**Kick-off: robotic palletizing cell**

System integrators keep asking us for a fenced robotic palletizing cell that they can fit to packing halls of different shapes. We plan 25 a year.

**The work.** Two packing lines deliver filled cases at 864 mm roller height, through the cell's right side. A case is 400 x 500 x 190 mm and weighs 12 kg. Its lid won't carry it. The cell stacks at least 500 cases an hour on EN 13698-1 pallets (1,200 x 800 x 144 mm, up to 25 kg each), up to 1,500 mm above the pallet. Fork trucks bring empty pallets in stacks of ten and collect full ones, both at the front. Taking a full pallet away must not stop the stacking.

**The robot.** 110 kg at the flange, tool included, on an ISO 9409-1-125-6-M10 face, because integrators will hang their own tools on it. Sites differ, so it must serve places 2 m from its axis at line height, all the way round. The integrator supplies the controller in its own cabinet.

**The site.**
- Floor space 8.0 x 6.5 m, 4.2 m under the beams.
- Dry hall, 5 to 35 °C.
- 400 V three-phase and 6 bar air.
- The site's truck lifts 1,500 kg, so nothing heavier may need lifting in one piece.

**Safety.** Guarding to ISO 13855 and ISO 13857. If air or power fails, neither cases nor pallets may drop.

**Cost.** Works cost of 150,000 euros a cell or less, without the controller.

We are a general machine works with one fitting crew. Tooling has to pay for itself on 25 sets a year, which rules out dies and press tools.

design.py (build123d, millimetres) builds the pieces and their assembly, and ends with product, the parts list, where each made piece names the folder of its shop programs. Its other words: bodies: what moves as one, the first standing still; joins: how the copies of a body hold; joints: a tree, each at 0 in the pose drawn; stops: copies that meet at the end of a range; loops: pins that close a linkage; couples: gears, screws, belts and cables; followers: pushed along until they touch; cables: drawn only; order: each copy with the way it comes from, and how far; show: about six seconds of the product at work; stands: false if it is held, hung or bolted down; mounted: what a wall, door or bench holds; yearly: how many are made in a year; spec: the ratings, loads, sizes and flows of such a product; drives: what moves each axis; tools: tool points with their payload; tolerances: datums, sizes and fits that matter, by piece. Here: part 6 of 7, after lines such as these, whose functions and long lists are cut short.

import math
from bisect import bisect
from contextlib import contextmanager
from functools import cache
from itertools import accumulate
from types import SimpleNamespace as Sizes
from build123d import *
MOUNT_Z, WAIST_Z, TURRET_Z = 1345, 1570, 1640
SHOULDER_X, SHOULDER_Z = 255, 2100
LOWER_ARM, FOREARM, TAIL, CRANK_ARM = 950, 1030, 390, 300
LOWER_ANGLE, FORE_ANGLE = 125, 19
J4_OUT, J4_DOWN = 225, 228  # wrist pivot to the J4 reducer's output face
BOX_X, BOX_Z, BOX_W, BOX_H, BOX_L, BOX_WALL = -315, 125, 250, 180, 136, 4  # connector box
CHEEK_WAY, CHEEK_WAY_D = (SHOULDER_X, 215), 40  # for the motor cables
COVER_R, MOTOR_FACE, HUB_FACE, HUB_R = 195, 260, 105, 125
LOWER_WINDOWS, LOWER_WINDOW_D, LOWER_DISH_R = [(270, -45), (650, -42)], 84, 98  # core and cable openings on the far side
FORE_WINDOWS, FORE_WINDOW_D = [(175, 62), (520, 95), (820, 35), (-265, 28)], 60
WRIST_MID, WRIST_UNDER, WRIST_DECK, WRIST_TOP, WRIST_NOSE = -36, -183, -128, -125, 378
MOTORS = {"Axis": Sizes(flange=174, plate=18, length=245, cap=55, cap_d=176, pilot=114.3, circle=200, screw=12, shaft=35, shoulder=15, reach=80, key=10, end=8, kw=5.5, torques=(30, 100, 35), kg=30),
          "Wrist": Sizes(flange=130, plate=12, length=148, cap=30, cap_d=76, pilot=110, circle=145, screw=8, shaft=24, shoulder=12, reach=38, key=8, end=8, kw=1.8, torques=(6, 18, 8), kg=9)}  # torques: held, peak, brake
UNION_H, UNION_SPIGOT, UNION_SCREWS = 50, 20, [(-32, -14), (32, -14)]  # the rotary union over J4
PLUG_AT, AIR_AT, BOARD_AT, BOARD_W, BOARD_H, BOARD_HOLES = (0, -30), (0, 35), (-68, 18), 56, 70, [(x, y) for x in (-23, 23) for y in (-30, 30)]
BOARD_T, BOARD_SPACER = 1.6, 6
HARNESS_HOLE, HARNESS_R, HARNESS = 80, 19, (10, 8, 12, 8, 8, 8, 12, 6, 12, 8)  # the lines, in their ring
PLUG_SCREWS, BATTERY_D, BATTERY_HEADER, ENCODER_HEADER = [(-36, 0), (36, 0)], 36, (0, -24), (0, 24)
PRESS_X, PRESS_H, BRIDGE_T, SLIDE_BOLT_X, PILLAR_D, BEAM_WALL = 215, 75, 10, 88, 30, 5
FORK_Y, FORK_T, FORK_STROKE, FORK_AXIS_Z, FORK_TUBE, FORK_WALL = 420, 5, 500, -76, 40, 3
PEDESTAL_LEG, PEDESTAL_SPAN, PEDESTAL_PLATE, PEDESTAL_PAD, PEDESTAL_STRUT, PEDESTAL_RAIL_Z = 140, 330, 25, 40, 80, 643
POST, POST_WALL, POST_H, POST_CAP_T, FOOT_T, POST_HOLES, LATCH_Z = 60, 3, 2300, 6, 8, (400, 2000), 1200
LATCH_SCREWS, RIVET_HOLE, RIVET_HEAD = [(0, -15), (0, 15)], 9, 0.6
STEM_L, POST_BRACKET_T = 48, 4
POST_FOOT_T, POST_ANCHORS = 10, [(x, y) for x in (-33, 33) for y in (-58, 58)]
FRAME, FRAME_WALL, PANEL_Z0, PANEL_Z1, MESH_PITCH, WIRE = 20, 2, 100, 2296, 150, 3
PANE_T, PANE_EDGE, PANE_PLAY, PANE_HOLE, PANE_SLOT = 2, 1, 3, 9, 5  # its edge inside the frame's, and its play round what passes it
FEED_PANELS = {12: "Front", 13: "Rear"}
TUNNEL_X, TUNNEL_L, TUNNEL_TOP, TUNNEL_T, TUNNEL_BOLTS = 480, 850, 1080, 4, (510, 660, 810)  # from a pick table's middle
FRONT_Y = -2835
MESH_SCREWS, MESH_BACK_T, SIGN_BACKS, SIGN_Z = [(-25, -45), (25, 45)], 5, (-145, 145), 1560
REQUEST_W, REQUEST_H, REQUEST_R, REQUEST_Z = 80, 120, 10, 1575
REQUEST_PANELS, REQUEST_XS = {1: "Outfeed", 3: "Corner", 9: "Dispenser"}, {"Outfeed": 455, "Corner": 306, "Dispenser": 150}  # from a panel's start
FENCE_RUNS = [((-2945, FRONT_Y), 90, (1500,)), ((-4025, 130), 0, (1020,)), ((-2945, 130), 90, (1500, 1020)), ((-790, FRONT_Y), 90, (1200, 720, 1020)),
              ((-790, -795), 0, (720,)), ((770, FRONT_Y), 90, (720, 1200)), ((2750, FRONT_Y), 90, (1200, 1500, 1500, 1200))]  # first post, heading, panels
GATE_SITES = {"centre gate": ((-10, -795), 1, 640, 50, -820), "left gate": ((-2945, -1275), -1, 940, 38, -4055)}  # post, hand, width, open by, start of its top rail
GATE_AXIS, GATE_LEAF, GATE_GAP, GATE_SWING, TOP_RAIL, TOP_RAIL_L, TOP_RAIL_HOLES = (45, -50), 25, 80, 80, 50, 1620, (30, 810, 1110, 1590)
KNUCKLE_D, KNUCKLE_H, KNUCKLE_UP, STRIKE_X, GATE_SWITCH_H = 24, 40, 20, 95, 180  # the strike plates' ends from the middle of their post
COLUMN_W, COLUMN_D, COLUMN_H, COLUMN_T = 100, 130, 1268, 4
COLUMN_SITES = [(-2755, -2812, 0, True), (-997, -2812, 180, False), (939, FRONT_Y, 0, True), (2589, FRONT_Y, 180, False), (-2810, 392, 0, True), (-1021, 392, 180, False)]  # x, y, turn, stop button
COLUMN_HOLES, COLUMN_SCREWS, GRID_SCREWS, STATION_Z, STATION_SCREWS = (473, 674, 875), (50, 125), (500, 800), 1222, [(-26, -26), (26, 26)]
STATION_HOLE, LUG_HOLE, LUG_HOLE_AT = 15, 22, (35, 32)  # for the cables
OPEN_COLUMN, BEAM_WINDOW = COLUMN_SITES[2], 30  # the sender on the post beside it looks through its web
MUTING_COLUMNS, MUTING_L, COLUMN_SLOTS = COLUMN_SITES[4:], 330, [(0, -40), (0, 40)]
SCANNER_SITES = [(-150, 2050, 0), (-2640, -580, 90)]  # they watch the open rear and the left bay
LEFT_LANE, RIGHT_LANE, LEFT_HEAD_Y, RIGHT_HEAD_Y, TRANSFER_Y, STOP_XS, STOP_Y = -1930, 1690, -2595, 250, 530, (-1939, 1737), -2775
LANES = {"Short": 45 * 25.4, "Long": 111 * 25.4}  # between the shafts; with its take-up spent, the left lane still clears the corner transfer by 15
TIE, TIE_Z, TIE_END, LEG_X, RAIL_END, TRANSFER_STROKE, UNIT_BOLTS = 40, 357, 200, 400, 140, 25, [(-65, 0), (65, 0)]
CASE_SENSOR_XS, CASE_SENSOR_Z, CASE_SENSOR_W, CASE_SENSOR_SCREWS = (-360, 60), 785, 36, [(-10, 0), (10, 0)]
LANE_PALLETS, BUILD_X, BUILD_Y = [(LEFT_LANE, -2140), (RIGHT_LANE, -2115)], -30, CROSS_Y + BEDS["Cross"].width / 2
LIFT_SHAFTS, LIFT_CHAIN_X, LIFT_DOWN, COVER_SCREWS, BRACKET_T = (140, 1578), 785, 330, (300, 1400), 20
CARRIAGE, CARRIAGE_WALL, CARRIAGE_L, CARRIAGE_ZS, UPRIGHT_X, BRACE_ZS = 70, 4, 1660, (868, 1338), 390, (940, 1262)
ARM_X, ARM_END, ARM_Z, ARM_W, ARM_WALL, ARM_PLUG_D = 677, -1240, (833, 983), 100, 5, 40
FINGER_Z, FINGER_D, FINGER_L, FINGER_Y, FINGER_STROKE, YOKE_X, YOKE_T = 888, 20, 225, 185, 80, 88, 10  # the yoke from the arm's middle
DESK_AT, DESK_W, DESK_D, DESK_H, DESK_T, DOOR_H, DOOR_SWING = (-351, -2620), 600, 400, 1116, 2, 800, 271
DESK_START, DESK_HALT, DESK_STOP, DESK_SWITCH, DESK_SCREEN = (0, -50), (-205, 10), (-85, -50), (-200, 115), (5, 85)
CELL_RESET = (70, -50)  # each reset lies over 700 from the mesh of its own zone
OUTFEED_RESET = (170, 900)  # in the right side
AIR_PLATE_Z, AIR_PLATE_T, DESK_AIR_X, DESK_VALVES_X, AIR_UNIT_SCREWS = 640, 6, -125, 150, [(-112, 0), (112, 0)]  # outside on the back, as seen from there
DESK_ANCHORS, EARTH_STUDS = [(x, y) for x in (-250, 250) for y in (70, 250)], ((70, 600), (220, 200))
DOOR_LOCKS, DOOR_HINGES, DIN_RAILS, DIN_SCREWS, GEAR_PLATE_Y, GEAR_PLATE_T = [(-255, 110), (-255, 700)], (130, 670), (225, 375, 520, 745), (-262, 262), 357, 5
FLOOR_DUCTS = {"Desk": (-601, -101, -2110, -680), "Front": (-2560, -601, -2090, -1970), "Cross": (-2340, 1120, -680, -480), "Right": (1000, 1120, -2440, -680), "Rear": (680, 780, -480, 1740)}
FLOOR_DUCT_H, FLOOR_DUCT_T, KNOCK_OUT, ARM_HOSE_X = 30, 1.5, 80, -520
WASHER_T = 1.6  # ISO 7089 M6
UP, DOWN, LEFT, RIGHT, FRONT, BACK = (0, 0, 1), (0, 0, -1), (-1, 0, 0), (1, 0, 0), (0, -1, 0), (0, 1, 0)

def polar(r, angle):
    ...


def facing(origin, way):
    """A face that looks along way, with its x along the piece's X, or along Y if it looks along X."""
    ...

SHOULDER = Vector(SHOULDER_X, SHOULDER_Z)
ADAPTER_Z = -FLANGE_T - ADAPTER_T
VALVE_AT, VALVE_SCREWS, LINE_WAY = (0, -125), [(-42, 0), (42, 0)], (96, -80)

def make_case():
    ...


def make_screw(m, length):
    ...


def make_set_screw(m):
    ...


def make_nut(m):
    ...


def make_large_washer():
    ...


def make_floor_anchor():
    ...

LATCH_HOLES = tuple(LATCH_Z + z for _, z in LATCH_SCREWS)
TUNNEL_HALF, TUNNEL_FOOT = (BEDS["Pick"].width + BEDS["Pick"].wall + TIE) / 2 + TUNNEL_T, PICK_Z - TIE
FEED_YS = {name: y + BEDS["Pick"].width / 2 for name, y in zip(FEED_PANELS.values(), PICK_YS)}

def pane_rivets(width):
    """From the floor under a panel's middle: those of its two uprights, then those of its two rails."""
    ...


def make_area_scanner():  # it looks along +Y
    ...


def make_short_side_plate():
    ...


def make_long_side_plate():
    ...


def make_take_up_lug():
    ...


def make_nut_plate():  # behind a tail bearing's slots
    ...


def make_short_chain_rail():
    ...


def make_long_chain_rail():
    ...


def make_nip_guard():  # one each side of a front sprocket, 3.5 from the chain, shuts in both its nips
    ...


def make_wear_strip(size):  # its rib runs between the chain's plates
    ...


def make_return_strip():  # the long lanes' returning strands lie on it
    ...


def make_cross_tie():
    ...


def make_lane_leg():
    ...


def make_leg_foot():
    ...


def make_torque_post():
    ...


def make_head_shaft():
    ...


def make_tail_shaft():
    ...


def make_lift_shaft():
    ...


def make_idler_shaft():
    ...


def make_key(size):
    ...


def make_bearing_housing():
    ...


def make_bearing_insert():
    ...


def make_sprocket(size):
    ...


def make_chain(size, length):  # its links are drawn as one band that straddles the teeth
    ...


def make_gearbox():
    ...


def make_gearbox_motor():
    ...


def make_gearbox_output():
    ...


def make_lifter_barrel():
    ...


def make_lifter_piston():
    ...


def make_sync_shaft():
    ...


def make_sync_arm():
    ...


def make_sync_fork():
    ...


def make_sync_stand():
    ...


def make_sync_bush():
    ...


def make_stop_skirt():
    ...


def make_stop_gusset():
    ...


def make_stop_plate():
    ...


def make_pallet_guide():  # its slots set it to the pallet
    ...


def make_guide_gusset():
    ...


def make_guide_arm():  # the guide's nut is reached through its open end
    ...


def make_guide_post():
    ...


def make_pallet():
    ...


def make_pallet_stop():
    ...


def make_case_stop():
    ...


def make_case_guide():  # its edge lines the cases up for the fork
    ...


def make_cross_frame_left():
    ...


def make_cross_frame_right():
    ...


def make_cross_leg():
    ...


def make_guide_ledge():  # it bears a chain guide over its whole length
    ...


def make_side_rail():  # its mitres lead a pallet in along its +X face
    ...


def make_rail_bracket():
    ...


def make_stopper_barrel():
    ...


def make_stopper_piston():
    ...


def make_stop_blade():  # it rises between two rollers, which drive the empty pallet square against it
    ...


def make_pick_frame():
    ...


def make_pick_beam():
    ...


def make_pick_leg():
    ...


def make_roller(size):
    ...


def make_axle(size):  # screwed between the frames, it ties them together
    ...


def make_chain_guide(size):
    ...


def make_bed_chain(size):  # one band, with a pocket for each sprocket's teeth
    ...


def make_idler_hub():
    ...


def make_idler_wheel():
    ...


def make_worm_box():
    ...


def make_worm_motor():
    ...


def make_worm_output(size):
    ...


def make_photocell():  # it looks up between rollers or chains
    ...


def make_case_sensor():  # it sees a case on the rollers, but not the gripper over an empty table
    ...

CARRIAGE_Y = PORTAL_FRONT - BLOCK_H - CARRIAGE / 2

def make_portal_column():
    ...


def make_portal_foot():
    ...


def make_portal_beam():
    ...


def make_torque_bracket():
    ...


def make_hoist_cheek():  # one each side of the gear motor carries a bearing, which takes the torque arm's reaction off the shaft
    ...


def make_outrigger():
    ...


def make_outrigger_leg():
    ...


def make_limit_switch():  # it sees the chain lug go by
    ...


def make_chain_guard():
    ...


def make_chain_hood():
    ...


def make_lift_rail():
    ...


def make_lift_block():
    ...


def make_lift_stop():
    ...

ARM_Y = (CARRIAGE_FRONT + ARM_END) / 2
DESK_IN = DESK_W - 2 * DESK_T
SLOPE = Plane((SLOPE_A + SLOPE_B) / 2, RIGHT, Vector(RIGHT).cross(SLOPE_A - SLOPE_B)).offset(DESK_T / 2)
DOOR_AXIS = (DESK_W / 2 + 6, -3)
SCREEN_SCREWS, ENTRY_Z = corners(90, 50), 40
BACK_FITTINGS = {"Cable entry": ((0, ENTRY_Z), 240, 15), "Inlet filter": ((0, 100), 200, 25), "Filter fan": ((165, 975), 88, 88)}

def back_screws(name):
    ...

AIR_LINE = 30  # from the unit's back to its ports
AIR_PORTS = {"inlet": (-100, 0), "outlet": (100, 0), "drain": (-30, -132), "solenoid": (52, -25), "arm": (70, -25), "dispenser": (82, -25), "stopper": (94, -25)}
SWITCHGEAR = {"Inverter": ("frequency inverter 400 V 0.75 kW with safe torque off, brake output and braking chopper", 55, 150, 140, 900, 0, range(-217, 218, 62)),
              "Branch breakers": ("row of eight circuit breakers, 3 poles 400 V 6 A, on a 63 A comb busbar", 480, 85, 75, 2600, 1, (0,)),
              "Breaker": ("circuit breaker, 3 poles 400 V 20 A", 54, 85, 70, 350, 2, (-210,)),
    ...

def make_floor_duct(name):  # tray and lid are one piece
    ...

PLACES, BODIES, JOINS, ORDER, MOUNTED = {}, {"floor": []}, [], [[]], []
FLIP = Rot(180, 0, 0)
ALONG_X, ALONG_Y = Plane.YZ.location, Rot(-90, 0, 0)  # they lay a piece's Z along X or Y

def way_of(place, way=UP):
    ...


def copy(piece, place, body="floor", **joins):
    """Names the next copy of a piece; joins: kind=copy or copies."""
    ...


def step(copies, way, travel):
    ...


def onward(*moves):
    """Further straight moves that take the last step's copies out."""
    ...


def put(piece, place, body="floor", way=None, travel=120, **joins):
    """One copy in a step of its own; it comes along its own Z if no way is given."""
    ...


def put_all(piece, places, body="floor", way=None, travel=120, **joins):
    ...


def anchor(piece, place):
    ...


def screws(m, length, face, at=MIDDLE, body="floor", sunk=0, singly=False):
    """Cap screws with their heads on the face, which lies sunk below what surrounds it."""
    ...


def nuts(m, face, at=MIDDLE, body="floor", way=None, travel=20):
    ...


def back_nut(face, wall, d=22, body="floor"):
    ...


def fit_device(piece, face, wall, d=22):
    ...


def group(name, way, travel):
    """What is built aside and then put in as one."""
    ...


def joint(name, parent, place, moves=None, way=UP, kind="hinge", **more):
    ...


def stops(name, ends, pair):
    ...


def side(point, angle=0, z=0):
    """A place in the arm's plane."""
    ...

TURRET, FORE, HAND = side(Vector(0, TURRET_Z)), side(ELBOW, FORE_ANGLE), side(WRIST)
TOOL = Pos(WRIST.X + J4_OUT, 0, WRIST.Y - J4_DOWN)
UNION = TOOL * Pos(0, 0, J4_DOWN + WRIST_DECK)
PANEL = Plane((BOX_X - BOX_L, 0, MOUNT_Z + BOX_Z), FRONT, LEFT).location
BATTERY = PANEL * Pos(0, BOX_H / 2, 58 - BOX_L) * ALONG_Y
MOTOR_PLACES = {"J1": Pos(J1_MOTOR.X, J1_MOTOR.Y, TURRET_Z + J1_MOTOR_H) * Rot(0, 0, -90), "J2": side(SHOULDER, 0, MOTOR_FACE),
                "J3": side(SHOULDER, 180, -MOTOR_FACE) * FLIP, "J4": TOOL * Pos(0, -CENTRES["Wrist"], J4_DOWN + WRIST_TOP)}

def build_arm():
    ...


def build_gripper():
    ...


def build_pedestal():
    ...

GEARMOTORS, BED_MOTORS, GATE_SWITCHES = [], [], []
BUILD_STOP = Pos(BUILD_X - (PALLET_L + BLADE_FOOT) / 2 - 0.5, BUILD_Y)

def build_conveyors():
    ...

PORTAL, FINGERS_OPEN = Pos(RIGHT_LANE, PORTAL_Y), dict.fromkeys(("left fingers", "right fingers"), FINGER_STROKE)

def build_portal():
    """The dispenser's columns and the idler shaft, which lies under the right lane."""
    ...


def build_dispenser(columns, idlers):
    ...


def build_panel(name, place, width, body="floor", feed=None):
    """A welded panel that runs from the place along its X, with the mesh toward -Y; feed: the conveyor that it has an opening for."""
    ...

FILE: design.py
def fit_pane(piece, place, width, tubes, body="floor"):
    """On a panel that stands, once the screws inside its frame are tight."""
    face = place * Pos(width / 2, FRAME / 2 + PANE_T) * Plane.XZ.location
    put(piece, face, body, way_of(place, BACK), 60)
    onward((0, 0, POST_H))
    step([copy("Pane rivet", face * Pos(*p) * FLIP, body, stake=tube) for tube, spots in zip(tubes, pane_rivets(width)) for p in spots], way_of(place, BACK), 20)


def fit_back_plate(face):
    """Behind the mesh, for what hangs on the face."""
    put_all("Mesh spacer", [face * Pos(*p, -WIRE) for p in MESH_SCREWS], way=way_of(face, DOWN), travel=40)
    put("Mesh back plate", face * Pos(0, 0, -WIRE - MESH_BACK_T), way=way_of(face, DOWN), travel=40)


POSTS = {}


def post(point):
    """The post at the point, set up if it isn't there yet."""
    key = (round(point[0]), round(point[1]))
    if key not in POSTS:
        POSTS[key] = put("Fence post", Pos(*key, POST_FOOT_T), weld=anchor("Post foot", Pos(*key)))
        put("Post cap", Pos(*key, POST_H - POST_CAP_T), weld=POSTS[key])
    return POSTS[key]


def rivet_nuts(middle, way, heights):
    """In the face of the post at middle that looks along way."""
    host = post(tuple(middle.position))
    put_all("Rivet nut", [middle * facing((way[0] * POST / 2, 0, z), way).location for z in heights], travel=20, crimp=host)

def build_fence():
    panels, frames = [], []
    for start, heading, widths in FENCE_RUNS:
        place = Pos(*start) * Rot(0, 0, heading)
        for width in widths:
            rivet_nuts(place, RIGHT, POST_HOLES)
            rivet_nuts(place * Pos(width + POST, 0), LEFT, POST_HOLES)
            panel = place * Pos(POST / 2, 0)
            panels.append(panel)
            frames.append((panel, width, build_panel(f"panel {len(panels)}", panel, width, feed=FEED_PANELS.get(len(panels)))))
            for x, way in ((RIVET_HEAD + FRAME, RIGHT), (width - RIVET_HEAD - FRAME, LEFT)):
                screws(6, 35, panel * facing((x, 0, 0), way).location, [(0, way[0] * z) for z in POST_HOLES])
                onward(way_of(panel, (0, 30, 0)), (0, 0, POST_H))
            place *= Pos(width + POST, 0)
    cap = Pos(*FENCE_RUNS[2][0], POST_H)
    put("Bracket stem", cap)
    put("Post bracket", cap * Pos(0, 0, STEM_L))
    screws(6, 60, cap * Pos(0, 0, STEM_L + POST_BRACKET_T))
    for k, name in REQUEST_PANELS.items():
        face = panels[k - 1] * Pos(REQUEST_XS[name], -FRAME / 2, REQUEST_Z) * ALONG_Y
        put("Request box", face, travel=40)
        fit_back_plate(face)
        screws(5, 16, face * Pos(0, 0, 8), MESH_SCREWS, sunk=50)
    face = panels[4] * Pos(260, -FRAME / 2 - WIRE, SIGN_Z) * Plane.XZ.location
    put("Sign", face, travel=40)
    for z in SIGN_BACKS:
        fit_back_plate(face * Pos(0, z))
        screws(5, 10, face * Pos(0, z, 2), MESH_SCREWS, sunk=20)
    cut_panes = {k: f"{name} pane" for k, name in REQUEST_PANELS.items()} | {k: f"{name} feed pane" for k, name in FEED_PANELS.items()}
    for k, (panel, width, tubes) in enumerate(frames, 1):
        fit_pane(cut_panes.get(k, f"Pane {width}"), panel, width, tubes)
    for y in FEED_YS.values():
        put("Feed tunnel", Pos(RIGHT_LANE, y), way=RIGHT, travel=TUNNEL_L)
        for way in (FRONT, BACK):
            face, bolts = facing((RIGHT_LANE, y + way[1] * TUNNEL_HALF, TUNNEL_FOOT + TIE / 2), way).location, [(x, 0) for x in TUNNEL_BOLTS]
            put_all("Washer M6", [face * Pos(*p) for p in bolts], travel=20)
            screws(6, 55, face * Pos(0, 0, WASHER_T), bolts)
            nuts(6, face * Pos(0, 0, -TUNNEL_T - TIE) * FLIP, bolts)

    for name, ((x, y), hand, width, opened, rail_x) in GATE_SITES.items():
        latch = (x + hand * (width + GATE_GAP + POST), y)
        post(latch)
        axis = Pos(x + hand * GATE_AXIS[0], y + GATE_AXIS[1])
        mirror_, swing = Rot(0, 90 - 90 * hand, 0), Rot(0, 0, -hand * opened)
        spots = [Pos(0, 0, z) * mirror_ * Pos(0, 0, KNUCKLE_UP) for z in POST_HOLES]
        hinges = [step([copy("Gate hinge pin", axis * spot, weld=post((x, y))), copy("Gate hinge eye", axis * swing * spot, name)], FRONT, 60) for spot in spots]
        panel = axis * swing * Pos(GATE_LEAF if hand > 0 else -GATE_LEAF - width, 0)
        tubes = build_panel(name, panel, width, name)
        JOINS.extend([eye, tubes[hand < 0], "weld"] for _, eye in hinges)
        leaf = axis * swing * Pos(0, 0, LATCH_Z) * mirror_
        put("Yellow handle" if hand > 0 else "Black handle", leaf * Pos(GATE_LEAF + width, 0), name, way_of(leaf, RIGHT), 200)
        screws(6, 30, leaf * facing((GATE_LEAF + width - FRAME, 0, 0), LEFT).location, LATCH_SCREWS, name)
        fit_pane(f"{name.capitalize()} pane", panel, width, tubes, name)
        rivet_nuts(Pos(*latch), (-hand, 0, 0), LATCH_HOLES)
        switch = Pos(*latch, LATCH_Z) * mirror_ * Pos(-RIVET_HEAD, 0)
        GATE_SWITCHES.append(switch)
        put("Gate switch", switch, way=way_of(switch, LEFT), travel=40)
        screws(6, 25, switch * facing((-43, 0, 0), LEFT).location, LATCH_SCREWS, sunk=7)
        put("Top rail", Pos(rail_x, y, POST_H + TOP_RAIL / 2) * ALONG_X, way=UP)
        screws(6, 8, Pos(rail_x, y, POST_H + 2), [(off, 0) for off in TOP_RAIL_HOLES if (rail_x + off, y) in POSTS], sunk=TOP_RAIL)
        ends = [-opened, GATE_SWING - opened]
        joint(name, "floor", axis * Pos(0, 0, POST_HOLES[1]), way=(0, 0, -hand), range=ends, holds_by="hand")
        stops(name, ends, hinges[1])


def fit_light_grid(back, screw):
    put("Light grid", back, way=way_of(back, RIGHT), travel=50)
    screws(6, screw, back * Pos(45, 0) * ALONG_X, [(0, z) for z in GRID_SCREWS])


def build_light_columns():
    corner = Pos(*FENCE_RUNS[5][0])
    rivet_nuts(corner, RIGHT, GRID_SCREWS)
    fit_light_grid(corner * Pos(POST / 2 + RIVET_HEAD, 0), 60)
    for k, site in enumerate(COLUMN_SITES, 1):
        x, y, turn, with_stop = site
        place = Pos(x, y) * Rot(0, 0, turn)
        with group(f"light column {k}", FRONT, 90):
            foot = anchor("Column foot", place)
            put_all("Column lug", [place * Pos(off, 0) for off in (-COLUMN_W / 2 - FOOT_T, COLUMN_W / 2 + 1)], weld=foot)
            put("Column cap", place * Pos(0, 0, COLUMN_H - COLUMN_T), weld=put("Light column", place, travel=160))
            screws(8, 20, place * facing((-COLUMN_W / 2 - FOOT_T, 0, 0), LEFT).location, [(0, -z) for z in COLUMN_SCREWS])
            back = place * Pos(COLUMN_T - COLUMN_W / 2, 0)
            nuts(8, back * ALONG_X, [(0, z) for z in COLUMN_SCREWS])
            onward((0, 0, 200), way_of(place, (200, 0, 0)))
            if site != OPEN_COLUMN:
                fit_light_grid(back, 55)
                nuts(6, place * facing((-COLUMN_W / 2, 0, 0), LEFT).location, [(0, -z) for z in GRID_SCREWS])
            if site in MUTING_COLUMNS:
                face = Pos(x, y + COLUMN_D / 2, COLUMN_HOLES[1]) * ALONG_Y
                put("Muting arm", face)
                nuts(6, face * Pos(0, 0, -COLUMN_T) * FLIP, COLUMN_SLOTS, way=way_of(place, RIGHT), travel=80)
                screws(6, 20, face * Pos(0, 0, 6), COLUMN_SLOTS)
            put(f"Grommet {LUG_HOLE}", place * Pos(COLUMN_W / 2 + 1 + FOOT_T, *LUG_HOLE_AT) * ALONG_X)
            if with_stop:
                face = place * Pos(0, -COLUMN_D / 2, STATION_Z) * Plane.XZ.location
                put(f"Grommet {STATION_HOLE}", face)
                step([copy("Stop box", face), copy("Stop knob", face * Pos(0, 0, 55))], FRONT, 40)
                screws(4, 60, face * Pos(0, 0, 55), STATION_SCREWS)


DESK = Pos(*DESK_AT)
AIR_FACE = Plane((0, DESK_D + AIR_PLATE_T, AIR_PLATE_Z), LEFT, BACK)
AIR_UNIT, DESK_VALVES = (DESK * AIR_FACE.location * Pos(x, 0) for x in (DESK_AIR_X, DESK_VALVES_X))
SIDE_STUD = DESK * facing((DESK_IN / 2, *EARTH_STUDS[0]), LEFT).location
DOOR_STUD = DESK * Pos(EARTH_STUDS[1][0], 0, EARTH_STUDS[1][1]) * ALONG_Y


def fit_earth_stud(face, host, body):
    put("Earth stud", face, body, weld=host)
    nuts(6, face * Pos(0, 0, 4), body=body)


def build_desk():
    with group("desk", FRONT, 700):
        back = anchor("Desk back", DESK)
        sides = [put(piece, DESK * Pos(x, 0), way=way, weld=back) for piece, x, way in (("Desk side", -DESK_W / 2, LEFT), ("Desk reset side", DESK_IN / 2, RIGHT))]
        put("Gear plate", DESK * Pos(0, GEAR_PLATE_Y + GEAR_PLATE_T), way=FRONT, travel=450, weld=sides)
        put("Lock strip", DESK * Pos(11 - DESK_IN / 2, DESK_T, DOOR_H / 2 + 10) * Plane.XZ.location, weld=sides[0])
        fit_earth_stud(SIDE_STUD, sides[1], "floor")
        put("Desk hood", DESK, travel=350, weld=sides + [back])
        screen, through_door = DESK * SLOPE.location * Pos(*DESK_SCREEN), [(0, 0, -350), (0, -500, 0)]
        for name, ((x, z), *_) in BACK_FITTINGS.items():
            face = DESK * Pos(x, DESK_D, z) * ALONG_Y
            put(name, face)
            screws(4, 10, face * Pos(0, 0, -DESK_T) * FLIP, back_screws(name), sunk=100)
            onward(*through_door[z < DOOR_H:])
        put("Touch panel", screen)
        screws(4, 8, screen * Pos(0, 0, -DESK_T) * FLIP, SCREEN_SCREWS, sunk=50)
        onward(*through_door)
        for piece, spot in (("Halt button", DESK_HALT), ("Push button", DESK_START), ("Push button", CELL_RESET), ("Desk stop", DESK_STOP), ("Main switch", DESK_SWITCH)):
            fit_device(piece, DESK * SLOPE.location * Pos(*spot), DESK_T)
            onward(*through_door)
        fit_device("Push button", DESK * Pos(DESK_W / 2, *OUTFEED_RESET) * ALONG_X, DESK_T)
        onward(*through_door)
        faces, rails = [DESK * Pos(0, GEAR_PLATE_Y, z) * Plane.XZ.location for z in DIN_RAILS], []
        for face in faces:
            rails.append(put("Din rail", face, travel=380))
            screws(5, 6, face * Pos(0, 0, 1), [(x, 0) for x in DIN_SCREWS])
        for piece, (*_, row, xs) in SWITCHGEAR.items():
            put_all(piece, [faces[row] * Pos(x, 0) for x in xs], travel=380, clamp=rails[row])
        put("Air plate", DESK * AIR_FACE.offset(-AIR_PLATE_T).location, weld=back)
        put("Air unit", AIR_UNIT)
        screws(5, 10, AIR_UNIT * Pos(0, 0, 5), AIR_UNIT_SCREWS)
        put("Valve terminal", DESK_VALVES)
        screws(5, 25, DESK_VALVES * Pos(0, 0, 20), VALVE_SCREWS)
        with group("desk door", RIGHT, 30):
            door = put("Desk door", DESK, "desk door")
            fit_earth_stud(DOOR_STUD, door, "desk door")
            locks = [DESK * Pos(x, -DESK_T, z) * Plane.XZ.location for x, z in DOOR_LOCKS]
            for k, face in enumerate(locks, 1):
                lock = step([copy("Lock body", face, "desk door"), copy("Lock spindle", face, f"lock {k}")], FRONT, 30)
                back_nut(face, DESK_T, body="desk door")
                put("Lock tongue", face, f"lock {k}", BACK, 20)
                screws(5, 10, face * Pos(0, 0, -13) * FLIP, body=f"lock {k}")
                joint(f"lock {k}", "desk door", face, holds_by=lock)
        for z in DOOR_HINGES:
            axis = DESK * Pos(*DOOR_AXIS, z)
            step([copy("Door hinge pin", axis, weld=sides[1]), copy("Door hinge eye", axis, "desk door", weld=door)], RIGHT, 40)
    joint("desk door", "floor", axis, range=[0, DOOR_SWING], after={"lock 1": 90, "lock 2": 90}, holds_by="hand")
    stops("desk door", [0], (door, sides[0]))
    stops("desk door", [DOOR_SWING], (door, sides[1]))


def build_floor():
    for name in FLOOR_DUCTS:
        anchor(f"{name} floor duct", Pos())
    for x, y, turn in SCANNER_SITES:
        anchor("Area scanner", Pos(x, y) * Rot(0, 0, turn))


build_floor()
portal = build_portal()
build_conveyors()
build_dispenser(*portal)
for build in (build_pedestal, build_arm, build_gripper, build_fence, build_light_columns, build_desk):
    build()


# ======== Cables and air hoses

CABLES = []
POWER, SIGNAL, CELL, EARTH, HOSE = "black rubber", "dark grey rubber", "light grey rubber", "green rubber", "grey rubber"
BEND = 5  # radius, in diameters


def on(body, place, *points):
    return [(body, (place * Pos(*p)).position) for p in points]


def cable(d, finish, *legs):
    """A cable along the corners of its legs. Where two bodies' corners follow each other, the straight between them flexes."""
    bodies, points = zip(*[corner for leg in legs for corner in leg])
    runs = [b - a for a, b in zip(points, points[1:])]
    wants = [1, *[BEND * d * math.tan(math.radians(a.get_angle(b)) / 2) + 1 for a, b in zip(runs, runs[1:])], 1]
    room = [min(1, (run.length - 2) / (a + b)) for run, a, b in zip(runs, wants, wants[1:])]
    backs = [0, *[want * min(a, b) for want, a, b in zip(wants[1:], room, room[1:])], 0]
    through = []
    for k, way in enumerate(run.normalized() for run in runs):
        through += [[bodies[k], points[k] + way * backs[k], way], [bodies[k + 1], points[k + 1] - way * backs[k + 1], way]]
    CABLES.append({"d": d, "finish": finish, "through": through})


def wire_arm():
    world, socket = Pos(), (PANEL * Pos(*PLUG_AT, BOX_WALL - 16)).position
    lower, low = side(SHOULDER, LOWER_ANGLE), TURRET_Z + CHEEK_WAY[1]

    def waist(angle, start=None, z=low):
        """From the base's socket up through the hollow J1."""
        x, y, _ = polar(HARNESS_R, angle)
        first = start or [(socket.X, y, socket.Z - x), (socket.X + 30, y, socket.Z - x)]
        return on("floor", world, *first, (BOX_X - 30, y, MOUNT_Z + BOX_Z - x), (x, y, MOUNT_Z + BOX_Z - x)) + on("turret", world, (x, y, z))

    for d, finish, along, angles, off in ((12, POWER, 0.42, (216, 288, 72), -9), (8, SIGNAL, 0.85, (180, 324, 108), 9)):
        z = along * MOTORS["Axis"].length
        cable(d, finish, waist(angles[0]), on("turret", MOTOR_PLACES["J1"], (-100 - off, -140, 15), (-100 - off, -140, z), (-32, -140, z)))
        for axis, angle, hand in (("J2", angles[1], 1), ("J3", angles[2], -1)):
            x, y = hand * off, low - SHOULDER_Z
            cable(d, finish, waist(angle), on("turret", MOTOR_PLACES[axis], (x, y, 25 - MOTOR_FACE - off), (x, y, z), (x, -157, z)))

    def to_forearm(angle, off, start=None):
        """Past the J2 axis, through the lower arm, and past the elbow's axis into the forearm."""
        (x0, y0), (x1, y1), (x2, y2) = *LOWER_WINDOWS, FORE_WINDOWS[0]
        return (waist(angle, start, low + 45 + off) + on("turret", side(SHOULDER, 90), (-200 + off, off, -37))
                + on("lower arm", lower, (82 + 0.6 * off, -57 + 0.8 * off, -37), (x0 - 22, y0 + off, -37), (x0 + 25, y0 + off, 30), (x1 - 15, y1 + off, 30), (x1 + 15, y1 + off, -249),
                     (LOWER_ARM - 57, 76 + 1.2 * off, -249))
                + on("forearm", FORE, (57 - 0.7 * off, 76 + 0.7 * off, -249), (165 + 0.7 * off, -30 + 0.7 * off, -249), (165 + off, -30, -150), (x2 + off, y2, -95), (x2 + off, y2, 30)))

    def to_wrist(off):
        """Through the forearm and past the wrist's pivot."""
        x, y = FORE_WINDOWS[2]
        return (on("forearm", FORE, (350, 110 + off, 40), (x - 10, y + off, 60), (x + 10, y + off, -60), (FOREARM - 90, 20 + off, -88))
                + on("wrist", HAND, (125, -28 + 1.5 * off, -88)))

    for d, finish, along, angle, off in ((10, POWER, 0.42, 0, -15), (8, SIGNAL, 0.85, 36, -5)):
        seat = WRIST_TOP + along * MOTORS["Wrist"].length
        cable(d, finish, to_forearm(angle, off), to_wrist(off), on("wrist", HAND, (125, -35 + 1.5 * off, 40), (125, seat, 181), (206, seat, 181)))

    air, valve_y = (PANEL * Pos(*AIR_AT, BOX_WALL - 10)).position, VALVE_AT[1]
    for d, finish, angle, off, hand, start in ((8, HOSE, 144, 4, 1, [tuple(air), tuple(air + (25, 0, 0))]), (6, SIGNAL, 252, 12, -1, None)):
        s = 4.5 * hand
        cable(d, finish, to_forearm(angle, off, start), to_wrist(off), on("wrist", HAND, (J4_OUT - s, -20 - s, 0), (J4_OUT - s, WRIST_DECK + UNION_H, 0)))
        cable(d, finish, on("tool", UNION, (-s, 0, -UNION_SPIGOT)),
              on("tool", TOOL, (-s, 0, ADAPTER_Z - 9), (-hand * LINE_WAY[0], 0, ADAPTER_Z - 9), (-hand * LINE_WAY[0], LINE_WAY[1], ADAPTER_Z - 9), (-hand * (LINE_WAY[0] + 6), LINE_WAY[1] - 6, 20), (-34 * hand, valve_y + 8, 20)))
    for hand in (-1, 1):
        for y, x, z in ((valve_y - 4, PRESS_X - 10, -55), (valve_y - 14, PRESS_X + 10, -82)):
            cable(6, HOSE, on("tool", TOOL, (50 * hand, y, -10), (x * hand, y, -10), (x * hand, y, z), (x * hand, -32, z)))
        cable(6, HOSE, on("tool", TOOL, (6 * hand, valve_y - 20, -10), (6 * hand, valve_y - 70, -10), (6 * hand, valve_y - 70, FORK_AXIS_Z + 22)))
        cable(4, SIGNAL, on("tool", TOOL, (50 * hand, valve_y + 14, -6), (PRESS_X * hand, valve_y + 14, -6), (PRESS_X * hand, valve_y + 14, -40), (PRESS_X * hand, -32, -40)))  # reed switches
    cable(4, SIGNAL, on("tool", TOOL, (16, valve_y - 20, -10), (16, valve_y - 50, -10), (16, valve_y - 50, FORK_AXIS_Z + 22)))

    board = PANEL * Pos(*BOARD_AT) * FLIP * Pos(0, 0, BOARD_SPACER + BOARD_T)
    cable(3, "red rubber", on("floor", BATTERY, (-8, 0, -50), (-8, 0, -68)), on("floor", board, (*BATTERY_HEADER, 45), (*BATTERY_HEADER, 0)))
    cable(3, SIGNAL, on("floor", board, (*ENCODER_HEADER, 0), (*ENCODER_HEADER, 25)), on("floor", PANEL, (*PLUG_AT, -33), (*PLUG_AT, BOX_WALL - 16)))


def unit_front(name, k=0, off=(0, 0), corner=185):
    """The terminals of a unit in the desk, and the corner in front of them."""
    *_, depth, _, row, xs = SWITCHGEAR[name]
    x, z = xs[k] + off[0], DIN_RAILS[row] + off[1]
    return [(x, GEAR_PLATE_Y - depth, z), (x, corner, z)]


INVERTER_XS, LIFT_INVERTER, FLOOR_Z = SWITCHGEAR["Inverter"][-1], 7, 8


def leave(x):
    """Through the cable entry and down to the floor."""
    return [(x, DESK_D + 40, ENTRY_Z), (x, DESK_D + 95, FLOOR_Z)]


def wire_desk():
    def device_back(spot, depth=45, off=0):
        return [tuple(SLOPE.from_local_coords((spot[0] + off, spot[1], -z))) for z in (depth, depth + 60)]

    def pole(name, k, x, z):
        return unit_front(name, k, (x, z), 140)

    (fan_x, fan_z), *_ = BACK_FITTINGS["Filter fan"]
    mains = [(pole("Terminal row", 0, -66, -10), [(-229, DESK_D + 160, FLOOR_Z), *leave(-229)[::-1], (-229, 140, ENTRY_Z)]),
             (pole("Terminal row", 0, -66, 10), device_back(DESK_SWITCH, off=6)), (device_back(DESK_SWITCH, off=-6), pole("Breaker", 0, 0, 20)),
             (pole("Breaker", 0, 0, -20), pole("Contactor", 0, 0, -20)), (pole("Contactor", 0, -14, 20), pole("Contactor", 1, 14, 20)),
             (pole("Contactor", 1, 0, -20), pole("Branch breakers", 0, -62, 20))]
    branches = [(pole("Branch breakers", 0, x, -20), pole("Inverter", k, 0, 35)) for k, x in enumerate(INVERTER_XS)] + [(pole("Breaker", 0, 0, 0), pole("Control breaker", 0, 0, 0))]
    branches.append((unit_front("Inverter", LIFT_INVERTER, (-18, -10), 120), unit_front("Brake resistor", 0, (0, -20), 120)))  # it takes the energy of a sinking stack
    links = [(unit_front("Control breaker", 0, (0, 20)), unit_front("Power supply", 0, (0, 20))), (unit_front("Power supply", 0, (0, -20)), unit_front("Terminal row", 0, (-48, 0)))]
    earths = [(unit_front("Terminal row", 0, (10 * k - 20, -13), 165), unit_front("Inverter", k, (18, 10), 165)) for k in range(len(INVERTER_XS))]
    signals = [*[(unit_front("Terminal row", 0, (x, 0)), unit_front(name, 0, (0, -25))) for x, name in ((-30, "Cell PLC"), (0, "Safety controller"), (30, "Network switch"))],
               *[(unit_front("Safety controller", 0, (-30, -10 - 10 * k)), unit_front("Contactor", k, (0, 8))) for k in (0, 1)],
               *[(unit_front("Safety controller", 0, (8 * k - 18, -12), 175), unit_front("Inverter", k, (-18, 10), 175)) for k in range(len(INVERTER_XS))],  # safe torque off
               (device_back(CELL_RESET), unit_front("Safety controller", 0, (15, 25))), ([(DESK_W / 2 - x, *OUTFEED_RESET) for x in (45, 105)], unit_front("Safety controller", 0, (30, 25))),
               (unit_front("Cell PLC", 0, (-40, -25)), unit_front("Inverter", 0, (15, -10))), (unit_front("Cell PLC", 0, (80, 10)), unit_front("Network switch", 0, (0, 10))),
               *[(unit_front("Inverter", k, (0, -25 - 15 * (k % 2))), unit_front("Inverter", k + 1, (0, -25 - 15 * (k % 2)))) for k in range(7)],
               (device_back(DESK_SCREEN, 40, 30), unit_front("Network switch", 0, (0, 25))), (device_back(DESK_SCREEN, 40, 60), unit_front("Terminal row", 0, (45, 0))),
               (device_back(DESK_STOP), unit_front("Safety controller", 0, (0, 25))), *[(device_back(p), unit_front("Cell PLC", 0, (30 * k - 60, 25))) for k, p in enumerate((DESK_HALT, DESK_START))],
               (unit_front("Safety controller", 0, (35, 5)), unit_front("Network switch", 0, (0, -5))),
               (unit_front("Brake resistor", 0, (0, 0), 155), unit_front("Cell PLC", 0, (80, -10), 155)),  # thermal switch
               (unit_front("Terminal row", 0, (52, 12)), [(fan_x + 52, DESK_D - 70, fan_z - 52), (fan_x + 52, 280, fan_z - 52), (fan_x + 52, 185, 850)])]
    for d, finish, pairs in ((12, POWER, mains), (10, POWER, branches), (6, POWER, links), (4, EARTH, earths), (4, SIGNAL, signals)):
        for a, b in pairs:
            cable(d, finish, on("floor", DESK, *a, *b[::-1]))
    earth = on("floor", DESK, *unit_front("Terminal row", 0, (70, -12)))
    cable(4, EARTH, earth, on("floor", DESK, (DIN_SCREWS[1], 185, DIN_RAILS[0]), (DIN_SCREWS[1], GEAR_PLATE_Y - 6, DIN_RAILS[0])))
    cable(4, EARTH, earth, on("floor", SIDE_STUD, (0, 0, 60), (0, 0, 16)))
    cable(4, EARTH, on("floor", SIDE_STUD, (-3, 0, 12), (-50, 0, 12), (-55, 60, 12)), on("desk door", DOOR_STUD, (66, -60, 15), (60, 0, 12), (3, 0, 12)))

def wire_field():
    world, slots = Pos(), (x + off for x in INVERTER_XS for off in range(10, 53, 8))
    # The lines lie side by side: for each way, the edge that it fills from and the direction
    edges = {"front": [FLOOR_DUCTS["Front"][2] + 20, 1], "to left": [FLOOR_DUCTS["Cross"][2] + 20, 1], "to right": [FLOOR_DUCTS["Cross"][3] - 18, -1],
             "rear": [FLOOR_DUCTS["Rear"][0] + 4, 1], "right": [FLOOR_DUCTS["Right"][1] - 4, -1], "outer strand": [-2460, 1], "inner strand": [-1455, 1]}

    def track(way, d=6):
        edge, sign = edges[way]
        edges[way][0] += sign * (d + 0.5)
        return edge + sign * d / 2

    def branch(way, end, d=6):
        """Along the cross duct, then along the way to y = end."""
        y, x = track("to left" if "strand" in way else "to right", d), track(way, d)
        return y, (x, y), (x, end)

    def along_ducts(x, y, *route):
        """From the place x in the desk's duct: first to y, then by the route's corners."""
        return on("floor", world, (DESK_AT[0] + x, y, FLOOR_Z), *[(*p, FLOOR_Z) if len(p) == 2 else p for p in route])

    def field(x, *route):
        """From the slot x of the cable entry."""
        return on("floor", DESK, *leave(x)) + along_ducts(x, *route)

    def to_entry(name, x):
        """From a unit down behind the gear plate."""
        _, w, h, *_, row, (middle,) = SWITCHGEAR[name]
        top_x, behind = middle + x * w / 630, GEAR_PLATE_Y + 13
        return on("floor", DESK, (top_x, 310, DIN_RAILS[row] + h / 2), (top_x, 310, 860), (top_x, behind, 860), (top_x, behind, 780), (x, behind, 140), (x, behind, ENTRY_Z))

    def sensor(name, *route, then=()):
        cable(6, CELL, to_entry(name, x := next(slots)), field(x, *route), then)

    def guard(*route, then=()):
        sensor("Safety controller", *route, then=then)

    def air_port(name, out=0):
        x, y = AIR_PORTS[name]
        return on("floor", AIR_UNIT, (x + out, y, AIR_LINE))

    def hanging(port, z=330):
        """Straight down from a port on the desk's back."""
        (_, point), = port
        return port + on("floor", world, (point.X, point.Y, z))

    def hose(port, *route, then=(), d=6):
        """From the branch block or the valves."""
        cable(d, HOSE, hanging(port), on("floor", DESK, (x := next(slots), DESK_D + 60, 150), (x, DESK_D + 60, FLOOR_Z)), along_ducts(x, *route), then)

    def motor(k, box, *route, z=FLOOR_Z):
        x = INVERTER_XS[k]
        cable(10, CELL, on("floor", DESK, (x, 300, DIN_RAILS[0] - 75), (x, 300, ENTRY_Z)), field(x, *route, (box.X, box.Y, z), tuple(box)))

    def column(site, approach):
        """Light grid, stop button and muting arm, in by the grommet; approach(k) gives the route up to the y at which it comes abreast."""
        x, y, turn, with_stop = site
        place, rear, beam = Pos(x, y) * Rot(0, 0, turn), -1 if turn else 1, COLUMN_HOLES[1]
        leads = [(site != OPEN_COLUMN, (38, 33), [(-25, 18, 36), (-25, 18, 297)]),
                 (with_stop, (31, 30), [(-8, 31, 29), (20, -35, 110), (20, -35, STATION_Z - 70), (0, -25, STATION_Z), (0, -80, STATION_Z)]),
                 (site in MUTING_COLUMNS, (33, 37), [(8, 33, 37), (8, 32 * rear, 200), (0, 32 * rear, beam), (0, rear * COLUMN_D / 2, beam)])]
        for k, (_, hole, inside) in enumerate(lead for lead in leads if lead[0]):
            out, route = (place * Pos(150 + 8 * k, *hole)).position, approach(k)
            abreast = route[-1][1] if route[1:] else route[0]
            guard(*route, (out.X, abreast), (out.X, out.Y + math.copysign(120, abreast - y)), tuple(out), then=on("floor", place, (40, hole[0] - 0.2, hole[1]), *inside))

    def lifters(lane, port, way, y):
        """Air from lifter to lifter of a corner transfer, and the reed switches of the nearest."""
        hand, z, front, rear = math.copysign(1, lane), 100, TRANSFER_Y + TIE_END, TRANSFER_Y + LANES["Short"] - TIE_END
        near, far = lane - hand * LEG_X, lane + hand * LEG_X
        air, reed = ([*branch(way, y + off), (near - hand * (250 - off), y + off), (near - hand * (250 - off), front - 3 * off), (near - hand * 150, front - 3 * off, z),
                      (near - hand * 100, front - 3 * off, z)] for off in (0, 8))
        hose(on("floor", DESK_VALVES, (port, -20, 10)), *air)
        sensor("Cell PLC", *reed)
        for a, b in (((near + hand * 100, front), (far - hand * 100, front)), *[((leg, front + 57), (leg, rear - 57)) for leg in (near, far)]):
            cable(6, HOSE, on("floor", world, (*a, z), (*b, z)))

    boxes = [(place * Pos(0, 185, -85)).position for place in GEARMOTORS] + [(seat * Pos(150, -12, 120)).position for seat in BED_MOTORS]
    left_lane, right_lane, left_corner, right_corner, lift, cross, pick_1, pick_2 = boxes
    at_exit, at_left, at_build, at_right, at_dispenser = [tuple((place * Pos(-42, 4, FLOOR_Z)).position) for place in PLACES["Photocell"]]
    requests = [tuple((face * Pos(0, 60, 30)).position) for face in PLACES["Request box"]]
    centre_gate, left_gate = [(switch * Pos(-44, 0, -90 * way_of(switch)[2])).position for switch in GATE_SWITCHES]
    rear_scanner, bay_scanner = [[tuple((place * Pos(0, y, z)).position) for y, z in ((-100, FLOOR_Z), (-100, 200), (-60, 200))] for place in PLACES["Area scanner"]]

    # The front duct
    motor(0, left_lane, y := track("front", 10), (left_lane.X, y))
    column(COLUMN_SITES[1], lambda k: [track("front")])
    sensor("Cell PLC", y := track("front"), (-1800, y), (-1800, at_exit[1]), at_exit)
    column(COLUMN_SITES[0], lambda k: [track("front")])
    sensor("Cell PLC", y := track("front"), (requests[0][0], y), requests[0][:2], requests[0])
    post_x, behind, high, (x, _, z) = GATE_SITES["left gate"][0][0], left_gate.Y + POST / 2 + 4, POST_H + TOP_RAIL / 2, left_gate
    guard(y := track("front"), (post_x + 130, y), (post_x + 130, behind), (post_x, behind, 60), (post_x, behind, high), (x, behind, high), (x, behind, z - 90), (x, left_gate.Y - 8, z - 90), tuple(left_gate))

    # To the left, and back under the left lane
    guard(y := track("to left"), (bay_scanner[0][0], y), *bay_scanner)
    column(COLUMN_SITES[4], lambda k: branch("outer strand", 190 + 7 * k))
    sensor("Cell PLC", *branch("outer strand", 250), (requests[1][0], 250), requests[1][:2], requests[1])
    motor(1, left_corner, *branch("outer strand", 540, 10), (left_corner.X, 540))
    sensor("Cell PLC", *branch("outer strand", 560), (-2540, 560), (-2540, 1300), (-2620, 1300), (-2620, at_left[1]), at_left)
    lifters(LEFT_LANE, 24, "inner strand", 560)
    valve_x = BUILD_STOP.position.X - 60
    for y, run, source in ((10, hose, air_port("stopper")), (-10, sensor, "Cell PLC")):
        x = valve_x - 180 - y
        run(source, *branch("inner strand", 520 + y), (x, 520 + y), (x, BUILD_Y + y), (valve_x - 60, BUILD_Y + y, 100), (valve_x, BUILD_Y + y, 100))
    column(COLUMN_SITES[5], lambda k: branch("inner strand", 160 - 7 * k))

    # The arm's air, from behind the exhaust valve up the pedestal's left strut, and round the base's plug
    x, _, z = fitting = (PANEL * Pos(*AIR_AT, BOX_WALL + 24)).position
    strut, y = -PEDESTAL_SPAN - 56, track("to left", 8)
    hose(air_port("arm"), y, (ARM_HOSE_X, y), (ARM_HOSE_X, -25), (strut, -25, 150), (strut, -25, 1120), (x - 70, -80, MOUNT_Z), (x - 70, -80, z), (x - 70, 0, z), tuple(fitting), d=8)

    # Behind the desk: the site's air, the drain, the valves' air and leads; the stop line and the bus to the robot's controller
    outside = DESK_AT[1] + DESK_D + 160
    for d, start, x in ((12, air_port("inlet") + air_port("inlet", -60), 285), (6, hanging(air_port("drain")), 270)):
        cable(d, HOSE, start, on("floor", DESK, (x, DESK_D + 40, 150), (x, DESK_D + 40, FLOOR_Z)), along_ducts(x, outside))
    cable(8, HOSE, air_port("outlet"), air_port("outlet", 40), on("floor", DESK_VALVES, (-85, 0, 10), (-50, 0, 10)))
    for name, z, port in (("Safety controller", 420, air_port("solenoid")), ("Cell PLC", 410, on("floor", DESK_VALVES, (-24, -20, 40)))):
        cable(6, CELL, to_entry(name, x := next(slots)), on("floor", DESK, (x, DESK_D + 70, ENTRY_Z), (x, DESK_D + 70, z)), hanging(port, z)[::-1])
    guard(outside)
    sensor("Network switch", outside)

    # The rear duct
    sensor("Cell PLC", *branch("rear", at_build[1] + 60), (at_build[0] - 60, at_build[1] + 60), (at_build[0] - 60, at_build[1]), at_build)
    guard(*branch("rear", rear_scanner[0][1]), *rear_scanner)
    motor(2, cross, *branch("rear", cross.Y, 10))
    motor(3, right_corner, *branch("rear", 595, 10), (right_corner.X, 595))
    motor(4, pick_2, *branch("rear", pick_2.Y, 10), (850, pick_2.Y), (850, pick_2.Y, 680), z=680)
    motor(5, right_lane, *branch("rear", -40, 10), (right_lane.X, -40))
    sensor("Cell PLC", *branch("rear", at_right[1]), at_right)
    lifters(RIGHT_LANE, 0, "rear", 560)
    for drop, first, second in zip((-290, 660), PLACES["Case sensor"][::2], PLACES["Case sensor"][1::2]):
        x, y, z = (first * Pos(-CASE_SENSOR_W / 2, -20)).position
        sensor("Cell PLC", *branch("rear", drop), (850, drop), (850, drop, z), (850, y, z), (x, y, z))
        cable(4, CELL, on("floor", first, (CASE_SENSOR_W / 2, -8, 0)), on("floor", second, (-CASE_SENSOR_W / 2, -8, 0)))

    # Out of the cross duct's end to the two dock switches, in series
    (x, y, z), (_, far, _) = ((switch * Pos(0, -12.5, 7)).position for switch in PLACES["Dock switch"])
    inside = FENCE_RUNS[6][0][0] - 70
    guard(run := track("to right"), (inside - 80, run), (inside - 80, y - 15), (x, y - 15), (x, y - 15, z))
    cable(6, CELL, on("floor", world, (x, y + 15, z), *[(*p, FLOOR_Z) for p in ((x, y + 15), (inside, y + 15), (inside, far), (x, far))], (x, far, z)))

    # The right duct
    sensor("Cell PLC", *branch("right", -2480), (1350, -2480), (1350, at_dispenser[1]), at_dispenser)
    column(COLUMN_SITES[3], lambda k: branch("right", -2490))
    motor(6, pick_1, *branch("right", pick_1.Y, 10), (900, pick_1.Y), (900, pick_1.Y, 680), z=680)
    motor(LIFT_INVERTER, lift, *branch("right", -1285, 10), (960, -1285), (960, -1285, 1435), (960, -1515, 1435), (1540, -1515, 1435), (1540, lift.Y, 1435), z=1435)
    grid_x = FENCE_RUNS[5][0][0] + 48
    guard(*branch("right", -2500), (grid_x, -2500), (grid_x, FRONT_Y + 115), (grid_x, FRONT_Y, 120), (grid_x, FRONT_Y, 297))
    sensor("Cell PLC", *branch("right", -2490), (requests[2][0], -2490), requests[2][:2], requests[2])
    for y, place in zip((-1480, -1472), PLACES["Limit switch"]):
        x, face, z = (place * Pos(0, 0, 12)).position
        sensor("Cell PLC", *branch("right", y), (x + 55, y), (x, y, 70), (x, y, z), (x, face, z))
    valves = PORTAL * Pos(170, CARRIAGE_Y - 15, 1170)
    for off, run, source in ((0, sensor, "Cell PLC"), (9, hose, air_port("dispenser"))):  # bus and air for the dispenser's valves
        run(source, *branch("right", -1305 - off), (972, -1305 - off), (972, -1305 - off, 770),
            then=on("lift", valves, (-520, 40, -230 - off), (-150 + off, 40, -230 - off), (-150 + off, 10, -off), (-50, 10, -off)))
    column(OPEN_COLUMN, lambda k: branch("right", -2540))
    guard(*branch("right", -970), (centre_gate.X, -970), (centre_gate.X, -900), (centre_gate.X, centre_gate.Y, 100), tuple(centre_gate))

    for hand in (-1, 1):
        for off, d, finish in ((0, 6, HOSE), (9, 6, HOSE), (18, 4, SIGNAL)):  # air and reed switches of the finger cylinders
            x, y, port = hand * (15 + off), CARRIAGE_Y + CARRIAGE / 2 + 6, hand * (ARM_X + ARM_W / 2 + 6 + off)
            cable(d, finish, on("lift", valves, (x, 45, -20)),
                  on("lift", PORTAL, (170 + x, y, 955 + off), (port, y, 955 + off), (port, ARM_Y, 955 + off), (port, ARM_Y, FINGER_Z + 20)))


wire_arm()
wire_desk()
wire_field()

if __name__ == "__main__":
    assembly = Compound(children=[
        *[at * make_floor_duct("Desk") for at in PLACES["Desk floor duct"]],  # Desk floor duct
        *[at * make_floor_duct("Front") for at in PLACES["Front floor duct"]],  # Front floor duct
        *[at * make_floor_duct("Cross") for at in PLACES["Cross floor duct"]],  # Cross floor duct
        *[at * make_floor_duct("Right") for at in PLACES["Right floor duct"]],  # Right floor duct
        *[at * make_floor_duct("Rear") for at in PLACES["Rear floor duct"]],  # Rear floor duct
        *[at * make_area_scanner() for at in PLACES["Area scanner"]],  # Area scanner
        *[at * make_portal_foot() for at in PLACES["Portal foot"]],  # Portal foot
        *[at * make_portal_column() for at in PLACES["Portal column"]],  # Portal column
        *[at * make_leg_foot() for at in PLACES["Leg foot"]],  # Leg foot
        *[at * make_outrigger_leg() for at in PLACES["Outrigger leg"]],  # Outrigger leg
        *[at * make_outrigger() for at in PLACES["Outrigger"]],  # Outrigger
        *[at * make_limit_switch() for at in PLACES["Limit switch"]],  # Limit switch
        *[at * make_screw(4, 12) for at in PLACES["Screw M4x12"]],  # Screw M4x12
        *[at * make_idler_shaft() for at in PLACES["Idler shaft"]],  # Idler shaft
        *[at * make_sprocket("Lift") for at in PLACES["Lift sprocket"]],  # Lift sprocket
        *[at * make_set_screw(8) for at in PLACES["Set screw M8"]],  # Set screw M8
        *[at * make_bearing_housing() for at in PLACES["Bearing housing"]],  # Bearing housing
        *[at * make_bearing_insert() for at in PLACES["Bearing insert"]],  # Bearing insert
        *[at * make_screw(12, 35) for at in PLACES["Screw M12x35"]],  # Screw M12x35
        *[at * make_set_screw(6) for at in PLACES["Set screw M6"]],  # Set screw M6
        *[at * make_nut(12) for at in PLACES["Nut M12"]],  # Nut M12
        *[at * make_photocell() for at in PLACES["Photocell"]],  # Photocell
        *[at * make_cross_leg() for at in PLACES["Cross leg"]],  # Cross leg
        *[at * make_cross_frame_left() for at in PLACES["Cross frame left"]],  # Cross frame left
        *[at * make_cross_frame_right() for at in PLACES["Cross frame right"]],  # Cross frame right
        *[at * make_guide_ledge() for at in PLACES["Guide ledge"]],  # Guide ledge
        *[at * make_stopper_barrel() for at in PLACES["Stopper barrel"]],  # Stopper barrel
        *[at * make_stopper_piston() for at in PLACES["Stopper piston"]],  # Stopper piston
        *[at * make_stop_blade() for at in PLACES["Stop blade"]],  # Stop blade
        *[at * make_lane_leg() for at in PLACES["Lane leg"]],  # Lane leg
        *[at * make_cross_tie() for at in PLACES["Cross tie"]],  # Cross tie
        *[at * make_return_strip() for at in PLACES["Return strip"]],  # Return strip
        *[at * make_screw(8, 55) for at in PLACES["Screw M8x55"]],  # Screw M8x55
        *[at * make_nut(8) for at in PLACES["Nut M8"]],  # Nut M8
        *[at * make_long_side_plate() for at in PLACES["Long side plate"]],  # Long side plate
        *[at * make_long_chain_rail() for at in PLACES["Long chain rail"]],  # Long chain rail
        *[at * make_wear_strip("Long") for at in PLACES["Long wear strip"]],  # Long wear strip
        *[at * make_screw(5, 10) for at in PLACES["Screw M5x10"]],  # Screw M5x10
        *[at * make_torque_post() for at in PLACES["Torque post"]],  # Torque post
        *[at * make_take_up_lug() for at in PLACES["Take up lug"]],  # Take up lug
        *[at * make_nut_plate() for at in PLACES["Nut plate"]],  # Nut plate
        *[at * make_tail_shaft() for at in PLACES["Tail shaft"]],  # Tail shaft
        *[at * make_key("Short") for at in PLACES["Short key"]],  # Short key
        *[at * make_sprocket("Lane") for at in PLACES["Lane sprocket"]],  # Lane sprocket
        *[at * make_large_washer() for at in PLACES["Large washer"]],  # Large washer
        *[at * make_head_shaft() for at in PLACES["Head shaft"]],  # Head shaft
        *[at * make_screw(12, 25) for at in PLACES["Screw M12x25"]],  # Screw M12x25
        *[at * make_key("Long") for at in PLACES["Long key"]],  # Long key
        *[at * make_gearbox() for at in PLACES["Gearbox"]],  # Gearbox
        *[at * make_gearbox_output() for at in PLACES["Gearbox output"]],  # Gearbox output
        *[at * make_gearbox_motor() for at in PLACES["Gearbox motor"]],  # Gearbox motor
        *[at * make_screw(12, 150) for at in PLACES["Screw M12x150"]],  # Screw M12x150
        *[at * make_chain("Lane", LANES["Long"]) for at in PLACES["Long chain"]],  # Long chain
        *[at * make_nip_guard() for at in PLACES["Nip guard"]],  # Nip guard
        *[at * make_lifter_barrel() for at in PLACES["Lifter barrel"]],  # Lifter barrel
        *[at * make_lifter_piston() for at in PLACES["Lifter piston"]],  # Lifter piston
        *[at * make_sync_fork() for at in PLACES["Sync fork"]],  # Sync fork
        *[at * make_sync_shaft() for at in PLACES["Sync shaft"]],  # Sync shaft
        *[at * make_sync_arm() for at in PLACES["Sync arm"]],  # Sync arm
        *[at * make_sync_stand() for at in PLACES["Sync stand"]],  # Sync stand
        *[at * make_screw(12, 30) for at in PLACES["Screw M12x30"]],  # Screw M12x30
        *[at * make_sync_bush() for at in PLACES["Sync bush"]],  # Sync bush
        *[at * make_short_side_plate() for at in PLACES["Short side plate"]],  # Short side plate
        *[at * make_short_chain_rail() for at in PLACES["Short chain rail"]],  # Short chain rail
        *[at * make_wear_strip("Short") for at in PLACES["Short wear strip"]],  # Short wear strip
        *[at * make_chain("Lane", LANES["Short"]) for at in PLACES["Short chain"]],  # Short chain
        *[at * make_pallet_stop() for at in PLACES["Pallet stop"]],  # Pallet stop
        *[at * make_worm_box() for at in PLACES["Worm box"]],  # Worm box
        *[at * make_worm_output("Cross") for at in PLACES["Cross worm output"]],  # Cross worm output
        *[at * make_worm_output("Pick") for at in PLACES["Pick worm output"]],  # Pick worm output
        *[at * make_worm_motor() for at in PLACES["Worm motor"]],  # Worm motor
        *[at * make_screw(8, 20) for at in PLACES["Screw M8x20"]],  # Screw M8x20
        *[at * make_chain_guide("Cross") for at in PLACES["Cross chain guide"]],  # Cross chain guide
        *[at * make_screw(5, 30) for at in PLACES["Screw M5x30"]],  # Screw M5x30
        *[at * make_idler_hub() for at in PLACES["Idler hub"]],  # Idler hub
        *[at * make_idler_wheel() for at in PLACES["Idler wheel"]],  # Idler wheel
        *[at * make_screw(8, 45) for at in PLACES["Screw M8x45"]],  # Screw M8x45
        *[at * make_axle("Cross") for at in PLACES["Cross axle"]],  # Cross axle
        *[at * make_roller("Cross") for at in PLACES["Cross roller"]],  # Cross roller
        *[at * make_screw(10, 20) for at in PLACES["Screw M10x20"]],  # Screw M10x20
        *[at * make_bed_chain("Cross") for at in PLACES["Cross chain"]],  # Cross chain
        *[at * make_side_rail() for at in PLACES["Side rail"]],  # Side rail
        *[at * make_rail_bracket() for at in PLACES["Rail bracket"]],  # Rail bracket
        *[at * make_pallet() for at in PLACES["Pallet"]],  # Pallet
        *[at * make_pick_leg() for at in PLACES["Pick leg"]],  # Pick leg
        *[at * make_pick_beam() for at in PLACES["Pick beam"]],  # Pick beam
        *[at * make_pick_frame() for at in PLACES["Pick frame"]],  # Pick frame
        *[at * make_case_stop() for at in PLACES["Case stop"]],  # Case stop
        *[at * make_case_guide() for at in PLACES["Case guide"]],  # Case guide
        *[at * make_case_sensor() for at in PLACES["Case sensor"]],  # Case sensor
        *[at * make_chain_guide("Pick") for at in PLACES["Pick chain guide"]],  # Pick chain guide
        *[at * make_axle("Pick") for at in PLACES["Pick axle"]],  # Pick axle
        *[at * make_roller("Pick") for at in PLACES["Pick roller"]],  # Pick roller
        *[at * make_screw(6, 20) for at in PLACES["Screw M6x20"]],  # Screw M6x20
        *[at * make_bed_chain("Pick") for at in PLACES["Pick chain"]],  # Pick chain
        *[at * make_case() for at in PLACES["Case"]],  # Case
        *[at * make_guide_post() for at in PLACES["Guide post"]],  # Guide post
        *[at * make_guide_arm() for at in PLACES["Guide arm"]],  # Guide arm
        *[at * make_pallet_guide() for at in PLACES["Pallet guide"]],  # Pallet guide
        *[at * make_guide_gusset() for at in PLACES["Guide gusset"]],  # Guide gusset
        *[at * make_stop_skirt() for at in PLACES["Stop skirt"]],  # Stop skirt
        *[at * make_floor_anchor() for at in PLACES["Floor anchor"]],  # Floor anchor
        *[at * make_stop_gusset() for at in PLACES["Stop gusset"]],  # Stop gusset
        *[at * make_stop_plate() for at in PLACES["Stop plate"]],  # Stop plate
        *[at * make_portal_beam() for at in PLACES["Portal beam"]],  # Portal beam
        *[at * make_torque_bracket() for at in PLACES["Torque bracket"]],  # Torque bracket
        *[at * make_hoist_cheek() for at in PLACES["Hoist cheek"]],  # Hoist cheek
        *[at * make_lift_stop() for at in PLACES["Lift stop"]],  # Lift stop
        *[at * make_lift_rail() for at in PLACES["Lift rail"]],  # Lift rail
        *[at * make_lift_block() for at in PLACES["Lift block"]],  # Lift block
        *[at * make_lift_shaft() for at in PLACES["Lift shaft"]],  # Lift shaft
        *[at * make_chain("Lift", LIFT_SHAFTS[1] - LIFT_SHAFTS[0]) for at in PLACES["Lift chain"]],  # Lift chain
        *[at * make_chain_guard() for at in PLACES["Chain guard"]],  # Chain guard
        *[at * make_chain_hood() for at in PLACES["Chain hood"]],  # Chain hood
        *[at * make_screw(6, 8) for at in PLACES["Screw M6x8"]],  # Screw M6x8
